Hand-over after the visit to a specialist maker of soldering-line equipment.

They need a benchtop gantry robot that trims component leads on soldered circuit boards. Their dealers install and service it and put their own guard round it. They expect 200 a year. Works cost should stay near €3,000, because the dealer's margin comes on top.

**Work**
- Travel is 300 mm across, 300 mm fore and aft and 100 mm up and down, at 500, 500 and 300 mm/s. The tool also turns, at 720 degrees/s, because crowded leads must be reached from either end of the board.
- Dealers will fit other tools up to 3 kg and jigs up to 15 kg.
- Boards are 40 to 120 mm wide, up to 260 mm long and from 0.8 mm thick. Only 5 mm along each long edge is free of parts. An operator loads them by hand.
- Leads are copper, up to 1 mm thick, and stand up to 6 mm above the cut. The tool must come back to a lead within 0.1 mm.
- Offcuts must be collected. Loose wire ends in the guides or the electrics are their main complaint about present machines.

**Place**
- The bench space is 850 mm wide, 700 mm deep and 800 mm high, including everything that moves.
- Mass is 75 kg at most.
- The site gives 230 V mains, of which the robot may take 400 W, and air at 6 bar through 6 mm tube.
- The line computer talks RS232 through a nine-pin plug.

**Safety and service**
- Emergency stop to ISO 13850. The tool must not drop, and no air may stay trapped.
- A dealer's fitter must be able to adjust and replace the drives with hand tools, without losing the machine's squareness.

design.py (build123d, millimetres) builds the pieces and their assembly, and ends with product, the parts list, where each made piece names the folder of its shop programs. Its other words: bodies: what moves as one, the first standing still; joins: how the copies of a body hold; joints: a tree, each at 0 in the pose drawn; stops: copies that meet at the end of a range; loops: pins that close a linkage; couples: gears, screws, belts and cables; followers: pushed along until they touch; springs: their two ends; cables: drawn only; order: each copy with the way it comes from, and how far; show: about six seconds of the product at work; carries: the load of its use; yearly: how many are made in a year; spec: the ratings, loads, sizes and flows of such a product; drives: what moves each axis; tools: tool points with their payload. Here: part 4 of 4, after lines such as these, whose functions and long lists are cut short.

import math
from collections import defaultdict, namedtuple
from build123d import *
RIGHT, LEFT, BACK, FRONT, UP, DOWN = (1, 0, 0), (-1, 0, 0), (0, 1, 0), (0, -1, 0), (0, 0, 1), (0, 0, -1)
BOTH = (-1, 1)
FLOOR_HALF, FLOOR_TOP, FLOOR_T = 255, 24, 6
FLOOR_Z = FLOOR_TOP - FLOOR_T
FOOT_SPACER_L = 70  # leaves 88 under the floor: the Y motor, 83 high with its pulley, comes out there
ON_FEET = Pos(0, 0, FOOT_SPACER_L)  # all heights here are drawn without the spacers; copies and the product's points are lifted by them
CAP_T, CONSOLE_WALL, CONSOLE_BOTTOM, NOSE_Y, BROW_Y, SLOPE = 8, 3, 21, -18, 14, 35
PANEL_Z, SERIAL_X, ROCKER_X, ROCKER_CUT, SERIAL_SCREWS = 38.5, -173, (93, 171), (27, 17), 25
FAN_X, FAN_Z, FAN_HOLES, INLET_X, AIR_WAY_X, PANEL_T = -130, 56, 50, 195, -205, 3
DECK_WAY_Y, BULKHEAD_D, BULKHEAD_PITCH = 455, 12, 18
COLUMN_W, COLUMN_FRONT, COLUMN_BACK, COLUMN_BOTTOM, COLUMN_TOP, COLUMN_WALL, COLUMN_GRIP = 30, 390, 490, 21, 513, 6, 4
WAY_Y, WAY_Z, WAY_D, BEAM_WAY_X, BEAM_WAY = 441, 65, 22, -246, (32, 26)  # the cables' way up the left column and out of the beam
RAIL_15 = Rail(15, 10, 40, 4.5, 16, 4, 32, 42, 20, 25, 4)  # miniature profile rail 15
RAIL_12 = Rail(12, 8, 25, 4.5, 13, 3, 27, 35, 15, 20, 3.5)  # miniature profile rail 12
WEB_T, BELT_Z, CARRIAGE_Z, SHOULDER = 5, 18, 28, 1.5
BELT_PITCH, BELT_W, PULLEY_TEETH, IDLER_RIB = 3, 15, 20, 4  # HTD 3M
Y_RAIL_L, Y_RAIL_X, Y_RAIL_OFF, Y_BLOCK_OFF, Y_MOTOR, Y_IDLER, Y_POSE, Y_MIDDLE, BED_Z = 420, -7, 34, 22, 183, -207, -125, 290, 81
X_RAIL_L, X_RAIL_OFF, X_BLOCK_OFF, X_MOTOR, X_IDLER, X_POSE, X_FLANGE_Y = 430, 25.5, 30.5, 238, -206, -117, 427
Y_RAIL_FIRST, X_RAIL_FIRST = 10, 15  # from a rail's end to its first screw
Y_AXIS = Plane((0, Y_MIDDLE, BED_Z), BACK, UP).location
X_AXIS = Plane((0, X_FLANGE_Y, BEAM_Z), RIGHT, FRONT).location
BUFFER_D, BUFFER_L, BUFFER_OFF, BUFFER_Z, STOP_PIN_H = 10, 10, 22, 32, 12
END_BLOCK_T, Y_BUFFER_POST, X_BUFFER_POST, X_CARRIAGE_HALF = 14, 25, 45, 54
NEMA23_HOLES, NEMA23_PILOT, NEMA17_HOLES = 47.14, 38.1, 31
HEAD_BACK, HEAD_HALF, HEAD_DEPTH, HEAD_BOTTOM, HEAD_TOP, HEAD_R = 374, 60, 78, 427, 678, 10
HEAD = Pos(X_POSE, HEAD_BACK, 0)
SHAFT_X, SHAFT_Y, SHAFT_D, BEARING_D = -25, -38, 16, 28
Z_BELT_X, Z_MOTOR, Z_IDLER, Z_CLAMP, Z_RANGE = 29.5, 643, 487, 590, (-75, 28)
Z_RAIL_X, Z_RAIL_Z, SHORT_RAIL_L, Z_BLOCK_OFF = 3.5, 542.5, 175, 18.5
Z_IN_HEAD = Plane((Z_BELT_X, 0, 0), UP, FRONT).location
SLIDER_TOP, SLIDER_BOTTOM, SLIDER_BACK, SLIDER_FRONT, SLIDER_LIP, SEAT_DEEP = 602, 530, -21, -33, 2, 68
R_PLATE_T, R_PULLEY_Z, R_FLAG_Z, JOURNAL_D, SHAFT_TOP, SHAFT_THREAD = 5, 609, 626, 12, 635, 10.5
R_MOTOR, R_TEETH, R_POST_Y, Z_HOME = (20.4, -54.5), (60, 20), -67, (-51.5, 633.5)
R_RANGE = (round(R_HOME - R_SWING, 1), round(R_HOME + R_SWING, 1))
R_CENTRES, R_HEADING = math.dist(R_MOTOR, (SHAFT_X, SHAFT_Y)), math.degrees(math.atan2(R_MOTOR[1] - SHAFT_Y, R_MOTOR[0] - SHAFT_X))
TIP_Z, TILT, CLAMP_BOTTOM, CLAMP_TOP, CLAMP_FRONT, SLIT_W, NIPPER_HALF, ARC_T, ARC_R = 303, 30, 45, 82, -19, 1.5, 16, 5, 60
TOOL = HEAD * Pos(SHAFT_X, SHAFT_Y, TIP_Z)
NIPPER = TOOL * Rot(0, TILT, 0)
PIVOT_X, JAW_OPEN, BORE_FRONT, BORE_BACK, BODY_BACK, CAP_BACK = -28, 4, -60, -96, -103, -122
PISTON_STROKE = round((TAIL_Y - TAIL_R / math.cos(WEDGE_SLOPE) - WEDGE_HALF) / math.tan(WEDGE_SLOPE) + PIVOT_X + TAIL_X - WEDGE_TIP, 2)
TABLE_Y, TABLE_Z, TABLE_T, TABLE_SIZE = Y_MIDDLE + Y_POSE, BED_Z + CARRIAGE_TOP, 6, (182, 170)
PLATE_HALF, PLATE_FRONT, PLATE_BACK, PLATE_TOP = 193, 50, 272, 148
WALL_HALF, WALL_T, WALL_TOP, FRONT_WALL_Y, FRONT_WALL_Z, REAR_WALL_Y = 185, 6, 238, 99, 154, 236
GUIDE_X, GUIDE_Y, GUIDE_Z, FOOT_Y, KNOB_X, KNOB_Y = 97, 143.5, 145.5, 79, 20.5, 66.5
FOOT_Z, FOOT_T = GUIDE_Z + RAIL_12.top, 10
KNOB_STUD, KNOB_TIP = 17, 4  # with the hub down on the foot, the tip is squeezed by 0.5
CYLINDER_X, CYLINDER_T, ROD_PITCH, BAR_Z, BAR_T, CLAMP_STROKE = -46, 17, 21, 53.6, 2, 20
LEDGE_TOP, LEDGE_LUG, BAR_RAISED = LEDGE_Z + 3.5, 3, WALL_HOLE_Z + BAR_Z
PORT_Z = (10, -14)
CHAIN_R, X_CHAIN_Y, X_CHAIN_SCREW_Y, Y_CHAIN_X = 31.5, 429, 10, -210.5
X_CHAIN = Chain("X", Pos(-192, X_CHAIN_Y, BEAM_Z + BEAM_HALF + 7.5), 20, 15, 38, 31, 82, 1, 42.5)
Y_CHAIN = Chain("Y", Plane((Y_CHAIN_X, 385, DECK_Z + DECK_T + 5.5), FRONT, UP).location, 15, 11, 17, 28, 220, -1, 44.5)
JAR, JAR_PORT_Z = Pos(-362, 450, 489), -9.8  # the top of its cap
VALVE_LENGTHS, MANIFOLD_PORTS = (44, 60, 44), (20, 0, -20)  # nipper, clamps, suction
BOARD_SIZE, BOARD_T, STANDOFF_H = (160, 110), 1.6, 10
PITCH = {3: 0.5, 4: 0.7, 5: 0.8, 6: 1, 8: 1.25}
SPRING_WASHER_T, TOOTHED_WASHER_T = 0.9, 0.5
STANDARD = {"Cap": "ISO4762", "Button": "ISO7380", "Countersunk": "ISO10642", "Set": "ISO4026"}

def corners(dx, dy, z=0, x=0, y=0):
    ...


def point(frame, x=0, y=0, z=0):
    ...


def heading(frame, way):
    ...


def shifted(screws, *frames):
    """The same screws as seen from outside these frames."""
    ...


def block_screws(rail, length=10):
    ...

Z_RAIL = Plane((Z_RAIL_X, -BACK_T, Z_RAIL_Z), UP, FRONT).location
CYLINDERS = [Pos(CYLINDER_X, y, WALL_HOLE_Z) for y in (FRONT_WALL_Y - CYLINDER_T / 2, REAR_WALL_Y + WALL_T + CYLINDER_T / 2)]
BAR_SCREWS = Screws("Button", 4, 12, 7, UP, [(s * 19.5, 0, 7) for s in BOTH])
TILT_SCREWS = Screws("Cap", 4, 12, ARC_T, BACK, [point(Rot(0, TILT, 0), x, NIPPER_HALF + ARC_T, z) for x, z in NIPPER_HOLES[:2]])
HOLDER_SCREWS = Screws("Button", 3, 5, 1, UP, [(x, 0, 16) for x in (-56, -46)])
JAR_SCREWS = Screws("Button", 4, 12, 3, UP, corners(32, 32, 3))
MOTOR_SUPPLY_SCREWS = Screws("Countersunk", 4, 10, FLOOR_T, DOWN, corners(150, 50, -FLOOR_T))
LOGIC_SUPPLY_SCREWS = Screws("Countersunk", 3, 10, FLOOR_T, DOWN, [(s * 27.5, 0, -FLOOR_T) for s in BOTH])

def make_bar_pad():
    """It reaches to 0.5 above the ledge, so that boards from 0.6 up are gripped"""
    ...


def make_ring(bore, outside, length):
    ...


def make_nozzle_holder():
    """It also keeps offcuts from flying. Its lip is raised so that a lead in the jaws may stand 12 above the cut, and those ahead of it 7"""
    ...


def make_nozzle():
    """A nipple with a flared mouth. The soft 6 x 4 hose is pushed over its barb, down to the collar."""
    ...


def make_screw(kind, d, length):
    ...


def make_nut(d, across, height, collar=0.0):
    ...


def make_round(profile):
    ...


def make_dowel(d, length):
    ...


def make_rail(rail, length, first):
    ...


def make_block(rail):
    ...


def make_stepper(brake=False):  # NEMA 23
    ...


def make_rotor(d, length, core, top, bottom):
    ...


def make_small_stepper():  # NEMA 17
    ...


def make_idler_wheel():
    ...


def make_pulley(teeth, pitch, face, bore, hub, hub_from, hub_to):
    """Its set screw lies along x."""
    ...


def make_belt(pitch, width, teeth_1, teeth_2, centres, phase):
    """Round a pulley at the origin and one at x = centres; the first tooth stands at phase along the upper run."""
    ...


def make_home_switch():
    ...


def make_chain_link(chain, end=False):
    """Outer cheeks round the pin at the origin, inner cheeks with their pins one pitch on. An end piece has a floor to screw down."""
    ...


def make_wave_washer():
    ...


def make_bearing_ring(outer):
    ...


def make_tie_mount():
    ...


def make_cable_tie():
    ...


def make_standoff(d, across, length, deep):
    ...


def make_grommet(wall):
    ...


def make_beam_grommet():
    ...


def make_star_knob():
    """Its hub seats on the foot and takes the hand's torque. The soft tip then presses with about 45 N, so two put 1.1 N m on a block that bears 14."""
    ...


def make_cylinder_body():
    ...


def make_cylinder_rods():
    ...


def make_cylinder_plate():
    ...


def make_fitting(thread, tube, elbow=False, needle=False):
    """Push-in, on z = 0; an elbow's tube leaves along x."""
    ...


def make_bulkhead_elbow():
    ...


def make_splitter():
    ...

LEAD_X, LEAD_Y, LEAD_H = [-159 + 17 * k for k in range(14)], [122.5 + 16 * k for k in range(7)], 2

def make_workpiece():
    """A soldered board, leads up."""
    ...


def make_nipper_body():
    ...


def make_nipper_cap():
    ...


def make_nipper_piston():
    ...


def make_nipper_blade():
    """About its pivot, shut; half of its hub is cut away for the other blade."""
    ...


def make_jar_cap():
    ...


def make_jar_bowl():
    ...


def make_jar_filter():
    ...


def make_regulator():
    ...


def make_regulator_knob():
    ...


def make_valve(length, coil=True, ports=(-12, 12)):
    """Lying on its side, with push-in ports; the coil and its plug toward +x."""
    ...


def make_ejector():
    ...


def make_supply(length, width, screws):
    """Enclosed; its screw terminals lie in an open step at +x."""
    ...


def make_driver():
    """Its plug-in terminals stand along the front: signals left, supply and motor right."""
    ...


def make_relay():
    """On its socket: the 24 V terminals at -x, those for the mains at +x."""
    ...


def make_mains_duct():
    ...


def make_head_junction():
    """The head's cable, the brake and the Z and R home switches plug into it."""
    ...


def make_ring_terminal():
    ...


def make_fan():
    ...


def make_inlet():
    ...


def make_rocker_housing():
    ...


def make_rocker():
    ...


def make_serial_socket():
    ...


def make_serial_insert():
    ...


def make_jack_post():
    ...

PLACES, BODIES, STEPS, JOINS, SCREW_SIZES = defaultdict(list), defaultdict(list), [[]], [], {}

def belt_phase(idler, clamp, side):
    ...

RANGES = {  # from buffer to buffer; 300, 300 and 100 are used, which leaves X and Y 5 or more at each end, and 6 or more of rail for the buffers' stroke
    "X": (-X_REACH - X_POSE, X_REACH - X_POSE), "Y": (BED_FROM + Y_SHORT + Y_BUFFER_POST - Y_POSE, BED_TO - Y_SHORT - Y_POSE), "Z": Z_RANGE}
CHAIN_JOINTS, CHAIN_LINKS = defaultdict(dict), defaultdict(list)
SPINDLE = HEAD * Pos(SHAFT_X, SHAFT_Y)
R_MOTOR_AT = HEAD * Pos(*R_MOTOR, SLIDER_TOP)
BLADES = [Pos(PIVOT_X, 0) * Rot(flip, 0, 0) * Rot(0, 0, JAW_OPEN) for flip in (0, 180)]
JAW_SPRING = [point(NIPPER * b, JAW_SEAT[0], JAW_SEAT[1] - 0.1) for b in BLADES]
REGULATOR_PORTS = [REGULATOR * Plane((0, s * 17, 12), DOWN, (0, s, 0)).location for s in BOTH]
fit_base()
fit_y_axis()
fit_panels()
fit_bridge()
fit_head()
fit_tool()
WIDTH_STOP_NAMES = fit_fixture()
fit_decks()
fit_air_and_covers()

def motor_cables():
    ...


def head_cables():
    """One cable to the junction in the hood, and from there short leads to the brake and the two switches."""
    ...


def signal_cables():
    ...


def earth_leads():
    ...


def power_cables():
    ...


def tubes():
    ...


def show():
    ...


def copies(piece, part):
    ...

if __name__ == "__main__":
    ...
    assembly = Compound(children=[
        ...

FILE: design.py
        *copies("Nozzle holder", make_nozzle_holder()),  # Nozzle holder
        *copies("Nozzle", make_nozzle()),  # Nozzle
        *copies("Foot", make_round([(0, 0), (19, 0, 2), (20, 4), (20, 7.5, 2), (14, 9), (14, 10.5), (19, 11.5), (19, FLOOR_Z), (4, FLOOR_Z), (4, FLOOR_TOP + FOOT_SPACER_L), (0, FLOOR_TOP + FOOT_SPACER_L)])),  # Foot
        *copies("Y rail", make_rail(RAIL_15, Y_RAIL_L, Y_RAIL_FIRST)),  # Y rail
        *copies("Y guide block", make_block(RAIL_15)),  # Y guide block
        *copies("X rail", make_rail(RAIL_12, X_RAIL_L, X_RAIL_FIRST)),  # X rail
        *copies("X guide block", make_block(RAIL_12)),  # X guide block
        *copies("Z rail", make_rail(RAIL_12, SHORT_RAIL_L, 5)),  # Z rail
        *copies("Z guide block", make_block(RAIL_12)),  # Z guide block
        *copies("Wall rail", make_rail(RAIL_12, SHORT_RAIL_L, 5)),  # Wall rail
        *copies("Wall guide block", make_block(RAIL_12)),  # Wall guide block
        *copies("Buffer", make_round([(0, -10), (2, -10), (2, 0), (BUFFER_D / 2, 0), (BUFFER_D / 2, BUFFER_L, 1), (0, BUFFER_L)])),  # Buffer
        *copies("Y buffer post", make_standoff(4, 7, Y_BUFFER_POST, 12)),  # Y buffer post
        *copies("X buffer post", make_standoff(4, 7, X_BUFFER_POST, 12)),  # X buffer post
        *copies("Stop pin", make_round([(0, -6), (2, -6), (2, 0), (BUFFER_D / 2, 0), (BUFFER_D / 2, STOP_PIN_H, 1), (0, STOP_PIN_H)])),  # Stop pin
        *copies("Stepper motor", make_stepper()),  # Stepper motor
        *copies("Stepper motor rotor", make_rotor(8, 21, 30.6, -10.1, -41.9)),  # Stepper motor rotor
        *copies("Brake stepper motor", make_stepper(brake=True)),  # Brake stepper motor
        *copies("Brake stepper motor rotor", make_rotor(8, 21, 30.6, -10.1, -41.9)),  # Brake stepper motor rotor
        *copies("R stepper motor", make_small_stepper()),  # R stepper motor
        *copies("R stepper motor rotor", make_rotor(5, 24, 21.6, -8.1, -31.9)),  # R stepper motor rotor
        *copies("Drive pulley", make_pulley(PULLEY_TEETH, BELT_PITCH, BELT_W + 1, 8, 16, -15, -9)),  # Drive pulley
        *copies("Idler wheel", make_idler_wheel()),  # Idler wheel
        *copies("R motor pulley", make_pulley(R_TEETH[1], 2, 7, 5, 15, 4.5, 12.5)),  # R motor pulley
        *copies("Shaft pulley", make_pulley(R_TEETH[0], 2, 7, JOURNAL_D, 24, 4.5, 12.5)),  # Shaft pulley
        *copies("Y belt", make_belt(BELT_PITCH, BELT_W, PULLEY_TEETH, PULLEY_TEETH, Y_MOTOR - Y_IDLER, belt_phase(Y_IDLER, Y_POSE, 1))),  # Y belt
        *copies("X belt", make_belt(BELT_PITCH, BELT_W, PULLEY_TEETH, PULLEY_TEETH, X_MOTOR - X_IDLER, belt_phase(X_IDLER, X_POSE, 1))),  # X belt
        *copies("Z belt", make_belt(BELT_PITCH, BELT_W, PULLEY_TEETH, PULLEY_TEETH, Z_MOTOR - Z_IDLER, belt_phase(Z_IDLER, Z_CLAMP, -1))),  # Z belt
        *copies("R belt", make_belt(2, 6, *R_TEETH, R_CENTRES, 0.2)),  # R belt
        *copies("Idler bearing outer ring", make_ring(7, 11, 5)),  # Idler bearing outer ring
        *copies("Idler bearing inner ring", make_ring(5, 6.9, 5)),  # Idler bearing inner ring
        *copies("Shaft bearing outer ring", make_bearing_ring(outer=True)),  # Shaft bearing outer ring
        *copies("Shaft bearing inner ring", make_bearing_ring(outer=False)),  # Shaft bearing inner ring
        *copies("Shim ring", make_ring(5.05, 6.8, 0.5)),  # Shim ring
        *copies("Idler pin", make_dowel(5, 26)),  # Idler pin
        *copies("Jack dowel", make_dowel(5, 18)),  # Jack dowel
        *copies("Dowel", make_dowel(4, 12)),  # Dowel
        *copies("Column dowel", make_dowel(6, 14)),  # Column dowel
        *copies("Rail dowel", make_dowel(4, 10)),  # Rail dowel
        *copies("R stop dowel", make_dowel(4, 26)),  # R stop dowel
        *copies("Nut M4", make_nut(4, 7, 3.2)),  # Nut M4
        *copies("Self-locking nut M3", make_nut(3, 5.5, 2.4, collar=1.6)),  # Self-locking nut M3
        *copies("Self-locking nut M4", make_nut(4, 7, 3.2, collar=1.8)),  # Self-locking nut M4
        *copies("Shaft nut", make_nut(JOURNAL_D, 19, 6)),  # Shaft nut
        *copies("Shaft wiper", make_ring(SHAFT_D, 26, 3)),  # Shaft wiper
        *copies("Wave washer", make_wave_washer()),  # Wave washer
        *copies("Tie mount", make_tie_mount()),  # Tie mount
        *copies("Cable tie", make_cable_tie()),  # Cable tie
        *copies("Home switch", make_home_switch()),  # Home switch
        *copies("X chain link", make_chain_link(X_CHAIN)),  # X chain link
        *copies("X chain end", make_chain_link(X_CHAIN, end=True)),  # X chain end
        *copies("Y chain link", make_chain_link(Y_CHAIN)),  # Y chain link
        *copies("Y chain end", make_chain_link(Y_CHAIN, end=True)),  # Y chain end
        *copies("Sheet grommet", make_grommet(PANEL_T)),  # Sheet grommet
        *copies("Beam grommet", make_beam_grommet()),  # Beam grommet
        *copies("Nipper body", make_nipper_body()),  # Nipper body
        *copies("Nipper cap", make_nipper_cap()),  # Nipper cap
        *copies("Nipper pivot", make_round([(0, -11), (2.5, -11), (2.5, 7.5), (4, 7.5), (4, 10), (0, 10)])),  # Nipper pivot
        *copies("Pivot nut", make_nut(5, 8, 2.7)),  # Pivot nut
        *copies("Nipper piston", make_nipper_piston()),  # Nipper piston
        *copies("Nipper seal", make_round([(8.3, -1.1), (10.3, -1.1, 0.9), (10.3, 1.1, 0.9), (8.3, 1.1)])),  # Nipper seal
        *copies("Nipper return spring", make_ring(15.6, 18, BORE_FRONT - BORE_BACK - 8)),  # Nipper return spring
        *copies("Nipper blade", make_nipper_blade()),  # Nipper blade
        *copies("Nipper blade spring", make_ring(2.2, 3, math.dist(*JAW_SPRING))),  # Nipper blade spring
        *copies("Nipper fitting", make_fitting(5, 4)),  # Nipper fitting
        *copies("Star knob", make_star_knob()),  # Star knob
        *copies("Star knob tip", make_round([(0, -KNOB_STUD - KNOB_TIP), (2, -KNOB_STUD - KNOB_TIP), (2, -KNOB_STUD), (0, -KNOB_STUD)])),  # Star knob tip
        *copies("Bar pad", make_bar_pad()),  # Bar pad
        *copies("Clamp cylinder", make_cylinder_body()),  # Clamp cylinder
        *copies("Clamp cylinder rods", make_cylinder_rods()),  # Clamp cylinder rods
        *copies("Clamp cylinder plate", make_cylinder_plate()),  # Clamp cylinder plate
        *copies("Speed controller", make_fitting(5, 4, elbow=True, needle=True)),  # Speed controller
        *copies("Air splitter", make_splitter()),  # Air splitter
        *copies("Bulkhead elbow", make_bulkhead_elbow()),  # Bulkhead elbow
        *copies("Bulkhead nut", make_nut(BULKHEAD_D, 14, 4)),  # Bulkhead nut
        *copies("Workpiece", make_workpiece()),  # Workpiece
        *copies("Jar cap", make_jar_cap()),  # Jar cap
        *copies("Jar bowl", make_jar_bowl()),  # Jar bowl
        *copies("Jar filter", make_jar_filter()),  # Jar filter
        *copies("Jar seal", make_round([(42, -29.6), (47.5, -29.6), (47.5, -27.4), (42, -25.7)])),  # Jar seal
        *copies("Jar elbow", make_fitting(13.16, 6, elbow=True)),  # Jar elbow
        *copies("Regulator", make_regulator()),  # Regulator
        *copies("Regulator knob", make_regulator_knob()),  # Regulator knob
        *copies("Regulator nut", make_round([(13, 0), (16.5, 0, 1), (16.5, 6), (13, 6)])),  # Regulator nut
        *copies("Pressure gauge", make_round([(0, -6), (4.865, -6), (4.865, 0), (6, 0), (6, 5), (15, 5, 2), (15, 31), (13.1, 31), (13.1, 30), (13.5, 30), (13.5, 28), (0, 28)])),  # Pressure gauge
        *copies("Pressure gauge dial", make_round([(0, 28), (13, 28), (13.5, 29), (13.5, 30), (13, 30), (13, 31), (0, 32)])),  # Pressure gauge dial
        *copies("Regulator elbow", make_fitting(9.73, 6, elbow=True)),  # Regulator elbow
        *copies("Nipper valve", make_valve(VALVE_LENGTHS[0])),  # Nipper valve
        *copies("Clamp valve", make_valve(VALVE_LENGTHS[1])),  # Clamp valve
        *copies("Suction valve", make_valve(VALVE_LENGTHS[2])),  # Suction valve
        *copies("Dump valve", make_valve(VALVE_LENGTHS[0])),  # Dump valve
        *copies("Ejector", make_ejector()),  # Ejector
        *copies("Air manifold", make_valve(56, coil=False, ports=MANIFOLD_PORTS)),  # Air manifold
        *copies("Motor supply", make_supply(215, 115, MOTOR_SUPPLY_SCREWS)),  # Motor supply
        *copies("Logic supply", make_supply(99, 82, LOGIC_SUPPLY_SCREWS)),  # Logic supply
        *copies("Stepper driver", make_driver()),  # Stepper driver
        *copies("Stop relay", make_relay()),  # Stop relay
        *copies("Mains duct", make_mains_duct()),  # Mains duct
        *copies("Head junction", make_head_junction()),  # Head junction
        *copies("Earth terminal", make_ring_terminal()),  # Earth terminal
        *copies("Toothed washer", make_ring(4.3, 8, TOOTHED_WASHER_T)),  # Toothed washer
        *copies("Spring washer", make_ring(4.1, 7.6, SPRING_WASHER_T)),  # Spring washer
        *copies("Cable bush", make_ring(WAY_D - 1.6, WAY_D - 0.1, COLUMN_WALL)),  # Cable bush
        *copies("Standoff", make_standoff(3, 5.5, STANDOFF_H, 6)),  # Standoff
        *copies("Fan", make_fan()),  # Fan
        *copies("Mains inlet", make_inlet()),  # Mains inlet
        *copies("Push button body", make_round([(0, -28), (7, -28), (7, -15), (8, -15), (8, 0), (9.5, 0), (9.5, 0.8), (7.5, 2), (6.6, 2), (6.6, -3), (0, -3)])),  # Push button body
        *copies("Push button cap", make_round([(0, -3), (6.4, -3), (6.4, 2.2, 0.5), (0, 2.4)])),  # Push button cap
        *copies("Emergency stop body", make_round([(0, -28), (7.4, -28), (7.4, -12), (8, -12), (8, 0), (18, 0), (18, 1), (11, 1.5), (10.5, 5), (4, 5), (4, 0), (4.6, 0), (4.6, -6), (0, -6)])),  # Emergency stop body
        *copies("Emergency stop head", make_round([(0, 5), (2.8, 5), (2.8, -2), (3.8, -2), (4.4, 0), (3.9, 0), (3.9, 5), (10, 5), (11, 10), (14.5, 11), (14.5, 17, 2.5), (0, 19)])),  # Emergency stop head
        *copies("Panel nut", make_nut(16, 18, 3)),  # Panel nut
        *copies("Green switch housing", make_rocker_housing()),  # Green switch housing
        *copies("Green switch rocker", make_rocker()),  # Green switch rocker
        *copies("Red switch housing", make_rocker_housing()),  # Red switch housing
        *copies("Red switch rocker", make_rocker()),  # Red switch rocker
        *copies("Serial socket", make_serial_socket()),  # Serial socket
        *copies("Serial socket insert", make_serial_insert()),  # Serial socket insert
        *copies("Jack post", make_jack_post()),  # Jack post
        *copies("Button screw M3x5", make_screw("Button", 3, 5)),  # Button screw M3x5
        *copies("Button screw M3x6", make_screw("Button", 3, 6)),  # Button screw M3x6
        *copies("Button screw M3x8", make_screw("Button", 3, 8)),  # Button screw M3x8
        *copies("Button screw M3x12", make_screw("Button", 3, 12)),  # Button screw M3x12
        *copies("Button screw M4x8", make_screw("Button", 4, 8)),  # Button screw M4x8
        *copies("Button screw M4x10", make_screw("Button", 4, 10)),  # Button screw M4x10
        *copies("Button screw M4x12", make_screw("Button", 4, 12)),  # Button screw M4x12
        *copies("Button screw M4x25", make_screw("Button", 4, 25)),  # Button screw M4x25
        *copies("Cap screw M3x6", make_screw("Cap", 3, 6)),  # Cap screw M3x6
        *copies("Cap screw M3x8", make_screw("Cap", 3, 8)),  # Cap screw M3x8
        *copies("Cap screw M3x10", make_screw("Cap", 3, 10)),  # Cap screw M3x10
        *copies("Cap screw M3x16", make_screw("Cap", 3, 16)),  # Cap screw M3x16
        *copies("Cap screw M3x20", make_screw("Cap", 3, 20)),  # Cap screw M3x20
        *copies("Cap screw M4x8", make_screw("Cap", 4, 8)),  # Cap screw M4x8
        *copies("Cap screw M4x10", make_screw("Cap", 4, 10)),  # Cap screw M4x10
        *copies("Cap screw M4x12", make_screw("Cap", 4, 12)),  # Cap screw M4x12
        *copies("Cap screw M4x16", make_screw("Cap", 4, 16)),  # Cap screw M4x16
        *copies("Cap screw M4x20", make_screw("Cap", 4, 20)),  # Cap screw M4x20
        *copies("Cap screw M5x12", make_screw("Cap", 5, 12)),  # Cap screw M5x12
        *copies("Cap screw M5x16", make_screw("Cap", 5, 16)),  # Cap screw M5x16
        *copies("Cap screw M5x20", make_screw("Cap", 5, 20)),  # Cap screw M5x20
        *copies("Cap screw M5x25", make_screw("Cap", 5, 25)),  # Cap screw M5x25
        *copies("Cap screw M6x12", make_screw("Cap", 6, 12)),  # Cap screw M6x12
        *copies("Countersunk screw M3x10", make_screw("Countersunk", 3, 10)),  # Countersunk screw M3x10
        *copies("Countersunk screw M3x16", make_screw("Countersunk", 3, 16)),  # Countersunk screw M3x16
        *copies("Countersunk screw M4x10", make_screw("Countersunk", 4, 10)),  # Countersunk screw M4x10
        *copies("Countersunk screw M4x12", make_screw("Countersunk", 4, 12)),  # Countersunk screw M4x12
        *copies("Countersunk screw M5x14", make_screw("Countersunk", 5, 14)),  # Countersunk screw M5x14
        *copies("Countersunk screw M5x16", make_screw("Countersunk", 5, 16)),  # Countersunk screw M5x16
        *copies("Set screw M3x4", make_screw("Set", 3, 4)),  # Set screw M3x4
        *copies("Set screw M4x8", make_screw("Set", 4, 8)),  # Set screw M4x8
        *copies("Set screw M4x16", make_screw("Set", 4, 16)),  # Set screw M4x16
    ])

# ================================================================ the product
ALUMINIUM, PROFILE, SHEET, STEEL = "aluminium 6061-T6", "aluminium 6063-T6", "aluminium 5052-H32", "mild steel S235"
STAINLESS, FREE_STAINLESS, SPRING_STAINLESS = "stainless steel 304", "stainless steel 303", "stainless spring steel 301"
ANODISED, BRUSHED, GROUND, ZINC, SILVER, BLACK = "anodised aluminium", "stainless steel", "ground steel", "zinc steel", "#d2d2d4 paint", "black plastic"
Y_GUIDE = "profile rail and carriage miniature 15, standard, 420 long, 4.61 kN"
X_GUIDE = "profile rail and carriage miniature 12, standard, 430 long, 2.84 kN"
SHORT_GUIDE = "profile rail and carriage miniature 12, standard, 175 long, 2.84 kN"
STEPPER = "two-phase stepper motor with plug, NEMA 23, 56 long, shaft 8, 1.2 N m, 2.8 A"
BRAKE_STEPPER = STEPPER + ", with spring-applied brake 2 N m, 24 V"
SMALL_STEPPER = "two-phase stepper motor with plug, NEMA 17, 40 long, shaft 5, 0.42 N m, 1.5 A"
X_CARRIER, Y_CARRIER = "cable drag chain 15 x 38, pitch 20, least radius 28", "cable drag chain 11 x 17, pitch 15, least radius 20"
AIR_NIPPER = "square air nipper, single-acting pneumatic cylinder, bore 20, 6 bar"
TWIN_CYLINDER = "twin-rod pneumatic cylinder, 2 x bore 12, stroke 20, 6 bar"
FILTER_JAR = "5 inch clear filter housing with mesh element, G1/4"
AIR_REGULATOR, GAUGE = "air pressure regulator, G1/8, 10 bar", "pressure gauge 30, back entry G1/8, 10 bar"
PUSH_BUTTON = "stainless push button switch M16, 19 bezel, momentary, 3 A"
STOP_BUTTON = "emergency stop button 16, 30 head, twist release, 2 NC"
ROCKER_SWITCH = "lit rocker switch 30 x 20, snap-in, 2-pole, 16 A, 230 V"
STAR_KNOB = "star knob 29 with steel stud M5 and bonded rubber tip 4 x 4, 90 Shore A"
D_SUB = "D-sub socket, 9 pins, RS232"


def made(name, material, finish=ANODISED, **more):
    return {name: {"folder": name.lower().replace(" ", "_"), "material": material, "finish": finish, **more}}


def bought(name, material=None, finish=None, grams=None, *threads, **more):
    entry = {"bought": name, "material": material, "finish": finish, "grams": grams, "threads": list(threads), **more}
    return {key: value for key, value in entry.items() if value}


def thread(male, d, start, way, length, pitch=None):
    return {"male": male, "d": d, "pitch": pitch or PITCH[d], "from": list(start), "to": list(Vector(start) + Vector(way) * length)}


def holes(screws, deep):
    """The threads of a bought part that these screws go into."""
    way = -Vector(screws.out)
    return [thread(False, screws.d, Vector(p) + way * screws.grip, way, deep) for p in screws.seats]


def joint(name, kind, on, moves, frame, axis, limits=None, **more):
    return {"name": name, "type": kind, "on": on, "moves": moves, "at": point(ON_FEET * frame), "axis": heading(frame, axis), **({"range": list(limits)} if limits else {}), **more}


PIECES = {
    **made("Floor", STEEL, ZINC),
    **made("Cross member", STEEL, ZINC),
    **made("Left base side", PROFILE),
    **made("Right base side", PROFILE),
    **made("Console", PROFILE),
    **made("Left end cap", ALUMINIUM, "#b9bbbe paint"),
    **made("Right end cap", ALUMINIUM, "#b9bbbe paint"),
    **made("Console block", ALUMINIUM),
    **made("Left deck", STAINLESS, BRUSHED),
    **made("Right deck", STAINLESS, BRUSHED),
    **made("Rear panel", "steel DC01", SILVER),
    **made("Controller board", "FR4", "green plastic"),
    **made("Idler fork", ALUMINIUM),
    **made("Idler spacer", FREE_STAINLESS, BRUSHED),
    **made("Belt clamp", ALUMINIUM),
    **made("Z belt clamp", ALUMINIUM),
    **made("Y bed", PROFILE),
    **made("Y cover", PROFILE),
    **made("Y end block", ALUMINIUM),
    **made("Y end plate", STAINLESS, BRUSHED),
    **made("Saddle", ALUMINIUM),
    **made("Table", ALUMINIUM),
    **made("Fixture plate", ALUMINIUM),
    **made("Front wall", ALUMINIUM),
    **made("Rear wall", ALUMINIUM),
    **made("Ledge", STAINLESS, BRUSHED),
    **made("Wall foot", ALUMINIUM),
    **made("Pressing bar", SPRING_STAINLESS, BRUSHED),
    **made("Bar cap", ALUMINIUM),
    **made("Y chain bracket", STAINLESS, BRUSHED),
    **made("Left column", PROFILE),
    **made("Right column", PROFILE),
    **made("Column cap", SHEET),
    **made("Beam", PROFILE),
    **made("Beam cover", PROFILE),
    **made("Motor hatch", SHEET),
    **made("Jar bracket", STEEL, "white paint"),
    **made("Regulator bracket", STAINLESS, BRUSHED),
    **made("X carriage", ALUMINIUM),
    **made("Back plate", ALUMINIUM),
    **made("Head floor", SHEET),
    **made("Slider", ALUMINIUM),
    **made("R motor plate", ALUMINIUM),
    **made("R switch post", ALUMINIUM),
    **made("Tool shaft", "hardened shaft steel", "chrome", threads=[thread(True, JOURNAL_D, (0, 0, SHAFT_TOP), DOWN, SHAFT_THREAD, 1)]),
    **made("Inner spacer", FREE_STAINLESS, BRUSHED),
    **made("Pulley spacer", FREE_STAINLESS, BRUSHED),
    **made("R flag", STAINLESS, BRUSHED),
    **made("Head cover", "steel DC01", SILVER),
    **made("Head hood", "steel DC01", SILVER),
    **made("Head lid", "steel DC01", SILVER),
    **made("X chain bracket", STAINLESS, BRUSHED),
    **made("Tool clamp", ALUMINIUM),
    **made("Arc bracket", ALUMINIUM),
    **made("Nozzle holder", SPRING_STAINLESS, BRUSHED),
    **made("Nozzle", FREE_STAINLESS, BRUSHED),
    **made("Slot nut", STEEL, ZINC),
    **made("Foot spacer", ALUMINIUM),
    "Foot": bought("rubber machine foot 40 x 18, steel stud M8 x 76", "rubber", "black rubber", 68, thread(True, 8, (0, 0, FLOOR_Z), UP, FOOT_SPACER_L + FLOOR_T)),
    "Y rail": bought(Y_GUIDE, "bearing steel", GROUND, 445),
    "Y guide block": bought(Y_GUIDE, "bearing steel", GROUND, 59, *holes(block_screws(RAIL_15), RAIL_15.deep)),
    "X rail": bought(X_GUIDE, "bearing steel", GROUND, 280),
    "X guide block": bought(X_GUIDE, "bearing steel", GROUND, 34, *holes(block_screws(RAIL_12), RAIL_12.deep)),
    "Z rail": bought(SHORT_GUIDE, "bearing steel", GROUND, 114),
    "Z guide block": bought(SHORT_GUIDE, "bearing steel", GROUND, 34, *holes(block_screws(RAIL_12), RAIL_12.deep)),
    "Wall rail": bought(SHORT_GUIDE, "bearing steel", GROUND, 114),
    "Wall guide block": bought(SHORT_GUIDE, "bearing steel", "#c0281e plastic", 34, *holes(block_screws(RAIL_12), RAIL_12.deep)),
    "Buffer": bought("urethane buffer 10 x 10, 80 Shore A, steel stud M4 x 10", "polyurethane", "black rubber", 2.3, thread(True, 4, (0, 0, 0), DOWN, 10)),
    "Y buffer post": bought("hexagon standoff M4 x 25, male and female", "brass", "nickel", 8.5, thread(True, 4, (0, 0, 0), DOWN, 8), thread(False, 4, (0, 0, Y_BUFFER_POST), DOWN, 12)),
    "X buffer post": bought("hexagon standoff M4 x 45, male and female", "brass", "nickel", 15.5, thread(True, 4, (0, 0, 0), DOWN, 8), thread(False, 4, (0, 0, X_BUFFER_POST), DOWN, 12)),
    "Stop pin": bought("stop pin 10 x 12, urethane on a steel core, M4 x 6", "steel", "black rubber", 4, thread(True, 4, (0, 0, 0), DOWN, 6)),
    "Stepper motor": bought(STEPPER, "laminated steel", "black paint", 520),
    "Stepper motor rotor": bought(STEPPER, "steel", GROUND, 180),
    "Brake stepper motor": bought(BRAKE_STEPPER, "laminated steel", "black paint", 940),
    "Brake stepper motor rotor": bought(BRAKE_STEPPER, "steel", GROUND, 180),
    "R stepper motor": bought(SMALL_STEPPER, "laminated steel", "black paint", 215, *[thread(False, 3, p, DOWN, 4.5) for p in corners(NEMA17_HOLES, NEMA17_HOLES)]),
    "R stepper motor rotor": bought(SMALL_STEPPER, "steel", GROUND, 65),
    "Drive pulley": bought("timing pulley HTD 3M, 20 teeth, 15 mm belt, bore 8", "aluminium 6061", "aluminium", 12, thread(False, 3, (4, 0, -12), RIGHT, 4)),
    "Idler wheel": bought("toothed idler pulley HTD 3M, 20 teeth, 15 mm belt, seats for two 685 bearings", "aluminium 6061", "aluminium", 8),

    "R motor pulley": bought("flanged pulley with hub 15, GT2, 20 teeth, for a 6 belt, bore 5", "aluminium 6061", "aluminium", 6, thread(False, 3, (2.5, 0, 7.5), RIGHT, 5)),
    "Shaft pulley": bought("timing pulley GT2, 60 teeth, 6 mm belt, bore 12", "aluminium 6061", "aluminium", 32, thread(False, 3, (6, 0, 7.5), RIGHT, 6)),
    "Y belt": bought("timing belt HTD 3M, 15 wide, endless, 840 long", "rubber", "black rubber", 30, flexible=True),
    "X belt": bought("timing belt HTD 3M, 15 wide, endless, 948 long", "rubber", "black rubber", 35, flexible=True),
    "Z belt": bought("timing belt HTD 3M, 15 wide, endless, 372 long", "rubber", "black rubber", 14, flexible=True),
    "R belt": bought("timing belt GT2, 6 wide, endless, 180 long", "rubber", "black rubber", 2, flexible=True),
    "Idler bearing outer ring": bought("BEARING 685"),
    "Idler bearing inner ring": bought("BEARING 685"),
    "Shaft bearing outer ring": bought("BEARING 6001"),
    "Shaft bearing inner ring": bought("BEARING 6001"),
    "Shim ring": bought("shim ring 5 x 7 x 0.5", "steel", GROUND, 0.06),
    "Idler pin": bought("ISO2338 5x26"),
    "Jack dowel": bought("ISO2338 5x18"),
    "Dowel": bought("ISO2338 4x12"),
    "Column dowel": bought("ISO2338 6x14"),
    "Rail dowel": bought("ISO2338 4x10"),
    "R stop dowel": bought("ISO2338 4x26"),
    "Nut M4": bought("ISO4032 M4"),
    "Self-locking nut M3": bought("ISO10511 M3"),
    "Self-locking nut M4": bought("ISO10511 M4"),
    "Shaft nut": bought("thin hexagon nut DIN 439 B, fine thread M12 x 1", "steel", ZINC, 9, thread(False, JOURNAL_D, (0, 0, 0), UP, 6, 1)),
    "Shaft wiper": bought("self-adhesive felt washer 16 x 26 x 3", "felt", "black rubber", 0.3),
    "Wave washer": bought("wave spring washer for bearing 6001, 27.6 x 23 x 0.3, 40 N", "spring steel", GROUND, 0.43, flexible=True),
    "Tie mount": bought("screw-down cable tie mount 10 x 8, M3", "PA6", BLACK, 0.25),
    "Cable tie": bought("cable tie 2.5 x 100, nylon, 80 N", "PA6", BLACK, 0.1, flexible=True),
    "Home switch": bought("slotted optical home switch, 5 mm gap, 5 to 24 V, NPN", "PBT", BLACK, 4),
    "X chain link": bought(X_CARRIER, "PA6", BLACK, 3.5),
    "X chain end": bought(X_CARRIER, "PA6", BLACK, 3),
    "Y chain link": bought(Y_CARRIER, "PA6", BLACK, 1.4),
    "Y chain end": bought(Y_CARRIER, "PA6", BLACK, 1.2),
    "Sheet grommet": bought("rubber grommet for a 22 hole, 3 mm panel", "rubber", "black rubber", 1),
    "Beam grommet": bought("rubber grommet strip for a 9 mm wall, 106 long", "rubber", "black rubber", 1.5),
    "Nipper body": bought(AIR_NIPPER, "aluminium", "#f26a45 paint", 140, *holes(shifted(TILT_SCREWS, Rot(0, -TILT, 0)), 6.5), *holes(HOLDER_SCREWS, 5), thread(False, 24, (BODY_BACK, 0, 0), RIGHT, 7, 1)),
    "Nipper cap": bought(AIR_NIPPER, "aluminium", "black paint", 38, thread(False, 5, (CAP_BACK, 0, 0), RIGHT, 5), thread(True, 24, (BODY_BACK, 0, 0), RIGHT, 7, 1)),
    "Nipper pivot": bought(AIR_NIPPER, "hardened steel", GROUND, 4, thread(True, 5, (0, 0, -11), UP, 6)),
    "Pivot nut": bought("ISO4035 M5"),
    "Nipper piston": bought(AIR_NIPPER, "hardened steel", GROUND, 36),
    "Nipper seal": bought(AIR_NIPPER, "rubber NBR", "black rubber", 0.2),
    "Nipper return spring": bought(AIR_NIPPER, "spring steel", GROUND, 3),
    "Nipper blade": bought(AIR_NIPPER, "hardened tool steel", "#6d6a68 paint", 14),
    "Nipper blade spring": bought(AIR_NIPPER, "spring steel", GROUND, 0.2),
    "Nipper fitting": bought("push-in fitting M5, 4 tube, straight, 10 bar", "brass", "nickel", 5, thread(True, 5, (0, 0, 0), DOWN, 4)),
    "Star knob": bought(STAR_KNOB, "PA6", BLACK, 9, thread(True, 5, (0, 0, 0), DOWN, KNOB_STUD)),
    "Star knob tip": bought(STAR_KNOB, "rubber NBR", "black rubber", 0.06),
    "Bar pad": bought("self-adhesive silicone rubber strip 3.5 x 2, 190 long", "silicone", "#d9dcdf plastic", 1.6),
    "Clamp cylinder": bought(TWIN_CYLINDER, "aluminium", ANODISED, 110, *[thread(False, 5, (-27, 0, z), RIGHT, 5) for z in PORT_Z]),
    "Clamp cylinder rods": bought(TWIN_CYLINDER, "steel", "chrome", 40),
    "Clamp cylinder plate": bought(TWIN_CYLINDER, "steel", "blackened steel", 28, *holes(shifted(BAR_SCREWS, Pos(0, 0, BAR_Z)), 6)),
    "Speed controller": bought("one-way air flow control elbow M5, 4 tube", "brass", BLACK, 9, thread(True, 5, (0, 0, 0), DOWN, 4)),
    "Air splitter": bought("twin push-in tee block, 4 tube", "PBT", BLACK, 8),
    "Bulkhead elbow": bought("bulkhead push-in elbow M12 x 1, 4 tube", "brass", BLACK, 15, thread(True, BULKHEAD_D, (0, 0, 0), DOWN, 14, 1)),
    "Bulkhead nut": bought("panel nut M12 x 1", "brass", "nickel", 2, thread(False, BULKHEAD_D, (0, 0, 0), UP, 4, 1)),
    "Workpiece": bought("customer's soldered assembly, 257 x 131", "FR4", "#d8cdb4 plastic", 130, prop=True),
    "Jar cap": bought(FILTER_JAR, "PP", "white plastic", 150, thread(False, 96, (0, 0, -47), UP, 19, 4), *holes(JAR_SCREWS, 10), *[thread(False, 13.16, (0, s * 44, JAR_PORT_Z), (0, -s, 0), 8, 1.337) for s in BOTH]),
    "Jar bowl": bought(FILTER_JAR, "SAN", "clear", 190, thread(True, 96, (0, 0, -50), UP, 20.4, 4)),
    "Jar filter": bought(FILTER_JAR, "stainless steel 304", "dark grey paint", 25),
    "Jar seal": bought(FILTER_JAR, "rubber NBR", "black rubber", 4),
    "Jar elbow": bought("push-in elbow G1/4, 6 tube", "brass", BLACK, 14, thread(True, 13.16, (0, 0, 0), DOWN, 4, 1.337)),
    "Regulator": bought(AIR_REGULATOR, "zinc", "black paint", 150, thread(True, 26, (0, 0, 0), DOWN, 9, 1.5), *[thread(False, 9.73, p, way, 8, 0.907) for p, way in (((-16, 0, 14), RIGHT), ((0, -17, 12), BACK), ((0, 17, 12), FRONT))]),
    "Regulator knob": bought(AIR_REGULATOR, "acetal", BLACK, 12),
    "Regulator nut": bought("panel ring nut M26 x 1.5", "acetal", "#d42a1e plastic", 3, thread(False, 26, (0, 0, 0), UP, 6, 1.5)),
    "Pressure gauge": bought(GAUGE, "steel", "black paint", 40, thread(True, 9.73, (0, 0, 0), DOWN, 6, 0.907)),
    "Pressure gauge dial": bought(GAUGE, "acrylic", "#dfe9e6 plastic", 3),
    "Regulator elbow": bought("push-in elbow G1/8, 6 tube", "brass", BLACK, 11, thread(True, 9.73, (0, 0, 0), DOWN, 4, 0.907)),
    "Nipper valve": bought("pneumatic solenoid valve 3/2, G1/8, 24 V DC 3 W, closed at rest", "aluminium", "aluminium", 130),
    "Clamp valve": bought("pneumatic solenoid valve 5/2, G1/8, 24 V DC 3 W", "aluminium", "aluminium", 150),
    "Suction valve": bought("pneumatic solenoid valve 2/2, G1/8, 24 V DC 3 W, closed at rest", "aluminium", "aluminium", 130),
    "Dump valve": bought("pneumatic solenoid valve 3/2, G1/8, 24 V DC 3 W, closed and venting at rest", "aluminium", "aluminium", 130),
    "Ejector": bought("vacuum ejector with silencer, 1.5 nozzle, 6 tube", "aluminium", "aluminium", 90),
    "Air manifold": bought("air manifold, 6 tube, with pressure switch 24 V", "aluminium", "blue paint", 85),
    "Motor supply": bought("enclosed power supply 36 V 350 W, 9.7 A, 215 x 115 x 30", "aluminium", "aluminium", 760, *holes(MOTOR_SUPPLY_SCREWS, 5)),
    "Logic supply": bought("enclosed power supply 24 V 50 W, 2.2 A, 99 x 82 x 30", "aluminium", "aluminium", 230, *holes(LOGIC_SUPPLY_SCREWS, 5)),
    "Stepper driver": bought("microstep driver 20 to 50 V, 4.2 A, 118 x 75.5 x 34", "aluminium", "black paint", 280),
    "Stop relay": bought("force-guided relay on screw socket, coil 24 V DC with diode, 3 NO and 1 NC, 6 A 250 V AC", "PBT", BLACK, 70),
    "Mains duct": bought("PVC trunking with lid 15 x 15, 290 long", "PVC", "grey plastic", 23),
    "Head junction": bought("plug-in distribution block, 24 V 2 A, four keyed sockets", "PA6", "grey plastic", 9),
    "Earth terminal": bought("ring terminal M4, 1.5 mm2", "copper", "nickel", 1),
    "Toothed washer": bought("toothed lock washer M4", "spring steel", ZINC, 0.14),
    "Spring washer": bought("spring lock washer DIN 127 B, M4", "spring steel", "blackened steel", 0.18),
    "Cable bush": bought("nylon cable bush for a 22 hole, 6 long", "PA6", BLACK, 0.35),
    "Standoff": bought("hexagon standoff M3 x 10, male and female", "brass", "brass", 2, thread(True, 3, (0, 0, 0), DOWN, 6), thread(False, 3, (0, 0, STANDOFF_H), DOWN, 6)),
    "Fan": bought("axial fan 60 x 60 x 15, 24 V 2 W, 28 m3/h", "PBT", BLACK, 40),
    "Mains inlet": bought("IEC appliance inlet C14, 250 V, with 4 A slow fuse and mains filter", "PA6", BLACK, 55),
    "Push button body": bought(PUSH_BUTTON, "stainless steel 304", "chrome", 14, thread(True, 16, (0, 0, 0), DOWN, 15, 1)),
    "Push button cap": bought(PUSH_BUTTON, "stainless steel 304", BRUSHED, 3),
    "Emergency stop body": bought(STOP_BUTTON, "PA6", "#f2c230 plastic", 14, thread(True, 16, (0, 0, 0), DOWN, 12, 1)),
    "Emergency stop head": bought(STOP_BUTTON, "PA6", "#e8343a plastic", 6),
    "Panel nut": bought("panel nut M16 x 1", "brass", "nickel", 2.4, thread(False, 16, (0, 0, 0), UP, 3, 1)),
    "Green switch housing": bought(ROCKER_SWITCH + ", green", "PA6", BLACK, 9),
    "Green switch rocker": bought(ROCKER_SWITCH + ", green", "PC", "#12a35a plastic", 3),
    "Red switch housing": bought(ROCKER_SWITCH + ", red", "PA6", BLACK, 9),
    "Red switch rocker": bought(ROCKER_SWITCH + ", red", "PC", "#c4161c plastic", 3),
    "Serial socket": bought(D_SUB, "steel", "nickel", 6, *[thread(False, 3, (s * SERIAL_SCREWS / 2, 0, -CONSOLE_WALL), DOWN, 3) for s in BOTH]),
    "Serial socket insert": bought(D_SUB, "PBT", "#1557c0 plastic", 1),
    "Jack post": bought("D-sub jack post, M3 stud", "brass", "nickel", 1, thread(True, 3, (0, 0, 0), DOWN, 6.5)),
    **{name: bought(f"{STANDARD[kind]} M{d}x{length}", finish="blackened steel" if kind in ("Cap", "Set") else BRUSHED) for name, (kind, d, length) in SCREW_SIZES.items()},
}
# Name, fixed body, frame, motor, idler, clamp's copy; their pulleys and wheels are numbered in this order.
BELT_AXES = [("Y", "frame", Y_AXIS, Y_MOTOR, Y_IDLER, "Belt clamp-1"), ("X", "frame", X_AXIS, X_MOTOR, X_IDLER, "Belt clamp-2"),
             ("Z", "head", HEAD * Z_IN_HEAD, Z_MOTOR, Z_IDLER, "Z belt clamp-1")]
DEGREES_PER_MM, BAR_DOWN = 360 / (BELT_PITCH * PULLEY_TEETH), round(WALL_TOP - BAR_RAISED, 1)

product = {
    "name": "Benchtop lead-trimming gantry robot",
    "yearly": 200,
    "pieces": PIECES,
    "bodies": dict(BODIES),
    "joins": JOINS,  # set screws, the shaft nut and the screws of all moving bodies also get thread lock
    "joints": [
        joint("Y", "slide", "frame", "table", Y_AXIS * Pos(Y_POSE, 0, BELT_Z), RIGHT, RANGES["Y"]),
        joint("X", "slide", "frame", "head", X_AXIS * Pos(X_POSE, 0, BELT_Z), RIGHT, RANGES["X"]),
        joint("Z", "slide", "head", "slider", HEAD * Z_RAIL, RIGHT, RANGES["Z"]),
        # The hoses run outside, so a stop keeps the shaft within one turn. In the first 25 of X the controller keeps R above -20, clear of the left column.
        joint("R", "hinge", "slider", "shaft", SPINDLE * Pos(0, 0, SLIDER_TOP - SEAT_DEEP / 2), UP, R_RANGE),
        # This is the slot's range. Under 23 degrees the nipper's heel lies lower than its tip, which serves at a board's edge only
        joint("tilt", "hinge", "shaft", "nipper", TOOL * Pos(*TILT_SCREWS.seats[0]), BACK, (-15, 15), holds_by=["Arc bracket-1", "Nipper body-1"]),
        joint("cut", "slide", "nipper", "piston", NIPPER * Pos(BORE_BACK, 0), RIGHT, (0, PISTON_STROKE)),
        *[joint(name, "hinge", "nipper", name, NIPPER * at, DOWN, (0, JAW_OPEN)) for name, at in zip(("rear blade", "front blade"), BLADES)],
        joint("load", "slide", "table", "workpiece", Pos(0, LEAD_Y[3], WALL_TOP), RIGHT, (0, 500), loose=True),
        joint("width", "slide", "table", "front wall", Pos(0, FOOT_Y, FOOT_Z), BACK, (-3, 100), after={"load": 500}, holds_by=["Star knob tip-1", "Fixture plate-1"]),
        # The bars' pads stall on the board, or without one the bars on the walls, with 4 mm of the cylinders' stroke to spare.
        joint("front clamp", "slide", "front wall", "front bar", CYLINDERS[0], UP, (BAR_DOWN, 0), after={"load": 500}),
        joint("rear clamp", "slide", "table", "rear bar", CYLINDERS[1], UP, (BAR_DOWN, 0), after={"load": 500}),
        joint("R rotor", "hinge", "slider", "R rotor", R_MOTOR_AT, UP),
        *[joint(f"{axis} {part}", "hinge", body, f"{axis} {part}", frame * Pos(x, 0, BELT_Z), UP)
          for axis, body, frame, motor, idler, _ in BELT_AXES for part, x in (("rotor", motor), ("idler", idler))],
        *[hinge for hinges in CHAIN_JOINTS.values() for hinge in hinges.values()],
    ],
    "loops": [{"between": [f"{chain.name} link {chain.links}", carrier], "at": point(ON_FEET * chain.frame, chain.end, 0, 2 * CHAIN_R), "axis": heading(chain.frame, FRONT)}
              for chain, carrier in ((X_CHAIN, "head"), (Y_CHAIN, "table"))],
    "stops": [
        *[{"joint": "Y", "at": RANGES["Y"][k], "between": ["Saddle-1", f"Buffer-{1 + 2 * k}"]} for k in (0, 1)],
        *[{"joint": "X", "at": RANGES["X"][k], "between": ["X carriage-1", f"Buffer-{5 + 2 * k}"]} for k in (0, 1)],
        *[{"joint": "Z", "at": RANGES["Z"][k], "between": [f"Z guide block-{k + 1}", f"Stop pin-{k + 1}"]} for k in (0, 1)],
        *[{"joint": "R", "at": end, "between": ["R flag-1", "R stop dowel-1"]} for end in R_RANGE],
        {"joint": "width", "at": -3, "between": ["Wall guide block-1", WIDTH_STOP_NAMES[0]]},
        {"joint": "width", "at": 100, "between": ["Wall guide block-1", WIDTH_STOP_NAMES[1]]},
        {"joint": "cut", "at": 0, "between": ["Nipper piston-1", "Nipper cap-1"]},
        {"joint": "cut", "at": PISTON_STROKE, "between": ["Nipper piston-1", "Nipper blade-1"]},  # the wedge stalls on the shut blades, with 1 of the bore to spare
        *[{"joint": name, "at": 0, "between": [f"Clamp cylinder rods-{k}", f"Clamp cylinder-{k}"]} for k, name in ((1, "front clamp"), (2, "rear clamp"))],
        {"joint": "front clamp", "at": BAR_DOWN, "between": ["Pressing bar-1", "Front wall-1"]},
        {"joint": "rear clamp", "at": BAR_DOWN, "between": ["Pressing bar-2", "Rear wall-1"]},
    ],
    "couples": [
        # X, Y and Z belts drive a clamp on their straight run, not a second wheel: 60 mm for each turn of the motor
        *[{"follows": f"{axis} rotor", "drive": axis, "ratio": DEGREES_PER_MM * (1 if axis == "Z" else -1), "between": [f"Drive pulley-{k}", clamp], "belt": f"{axis} belt-1"}
          for k, (axis, *_, clamp) in enumerate(BELT_AXES, 1)],
        *[{"follows": f"{axis} idler", "drive": f"{axis} rotor", "ratio": 1, "between": [f"Idler wheel-{k}", f"Drive pulley-{k}"], "belt": f"{axis} belt-1"} for k, (axis, *_) in enumerate(BELT_AXES, 1)],
        {"follows": "R rotor", "drive": "R", "between": ["R motor pulley-1", "Shaft pulley-1"], "belt": "R belt-1"},
    ],
    "followers": [{"joint": name, "between": [f"Nipper blade-{k}", "Nipper piston-1"], "toward": -1} for k, name in ((1, "rear blade"), (2, "front blade"))],
    "springs": [
        {"copy": "Nipper return spring-1", "from": ["piston", point(ON_FEET * NIPPER, BORE_BACK + 8)], "to": ["nipper", point(ON_FEET * NIPPER, BORE_FRONT)]},  # free 36, fitted 28
        {"copy": "Nipper blade spring-1", "from": ["front blade", point(ON_FEET * Pos(*JAW_SPRING[1]))], "to": ["rear blade", point(ON_FEET * Pos(*JAW_SPRING[0]))]},  # free 14, fitted 11 open and 10 shut
    ],
    "drives": [  # rated: half of the steppers' holding torque, over the pulley's radius or times the belt's ratio
        # Y ramps at 2 m/s2: with 15 kg on the table that takes 41 N, and friction 8.
        {"joint": "Y", "by": ["Stepper motor-1", "Stepper motor rotor-1"], "rated": 62, "peak": 120, "speed": 500},
        {"joint": "X", "by": ["Stepper motor-2", "Stepper motor rotor-2"], "rated": 62, "peak": 120, "speed": 500},
        {"joint": "Z", "by": ["Brake stepper motor-1", "Brake stepper motor rotor-1"], "rated": 62, "peak": 120, "speed": 300, "brake": True},
        {"joint": "R", "by": ["R stepper motor-1", "R stepper motor rotor-1"], "rated": 0.6, "peak": 1.2, "speed": 720},
        {"joint": "cut", "by": ["Nipper body-1", "Nipper piston-1"], "rated": 160, "peak": 185, "speed": 100},
        *[{"joint": name, "by": [f"Clamp cylinder-{k}", f"Clamp cylinder rods-{k}"], "rated": 65, "peak": 75, "speed": 100} for k, name in ((1, "front clamp"), (2, "rear clamp"))],
    ],
    "tools": [
        {"on": "Nipper blade-1", "at": point(ON_FEET * TOOL), "payload_kg": 3},
        {"on": "Fixture plate-1", "at": [0, TABLE_Y, PLATE_TOP + FOOT_SPACER_L], "payload_kg": 15},
    ],
    # Rails: mains 110 or 230 V, 4 A, from the fused inlet through the red rocker to the logic supply, and on through the green one and both stop relays
    #     to the motor supply. Its wires lie in a duct of their own along the right side.
    #   36 V, 9.7 A: motor supply to four drivers (4.2 A peak each), 1.5 mm2. Braking the loaded table lifts it to 44 V; the drivers bear 50.
    #   24 V, 2.2 A: logic supply to the board (four valves 0.13 A each, brake 0.38 A, fan 0.08 A, two relays 0.02 A each).
    #     The brake, the nipper valve and the dump valve get theirs through both stop relays.
    #   5 V, 0.5 A: the board's converter, for its chips, the home switches and the drivers' inputs.
    # Y, X, Z motors (2.8 A): drivers 1 to 3, by 4 x 0.5 mm2, 6 across. R motor (1.5 A): driver 4, by 4 x 0.25 mm2, 5 across. Step, direction and enable come from the board.
    # Z brake, Z and R home switches: the board's head socket, by 7 x 0.14 mm2, 6 across, to the junction in the hood. All that moves is chain cable for bends of 5 diameters.
    # Valves and fan: the board's coil outputs. X and Y home switches, four keys and pressure switch: its inputs.
    # Stop button: each of its two contacts drops one relay. Either relay alone cuts the motor supply's mains, closes the brake and vents all air.
    #   The relays hold themselves, so only the key right of the stop button starts them again, and only if the board has seen both break contacts close.
    #   The brake's coil empties into a 20 V clamp, so it closes while the supply's capacitors still hold Z. The board frees it only while it senses the 36 V.
    # Earth: from the inlet to the floor, and from there to both supplies, their common 0 V, the console and the rear panel, to which the decks are screwed.
    "cables": motor_cables() + head_cables() + signal_cables() + earth_leads() + power_cables() + tubes(),
    "order": STEPS[0],
    "show": show(),
    "carries": [{"on": ["Fixture plate-1"], "newtons": 150}],
    "spec": {"grams": 65000, "size": [728, None, HEAD_TOP + FOOT_SPACER_L], "volts": 230, "watts": 400,
             "flows": [{"of": "air", "bar": 6, "in": point(ON_FEET * REGULATOR_PORTS[1], 12, 0, 8), "out": point(ON_FEET * REGULATOR_PORTS[0], 12, 0, 8), "bore": 3}]},
}
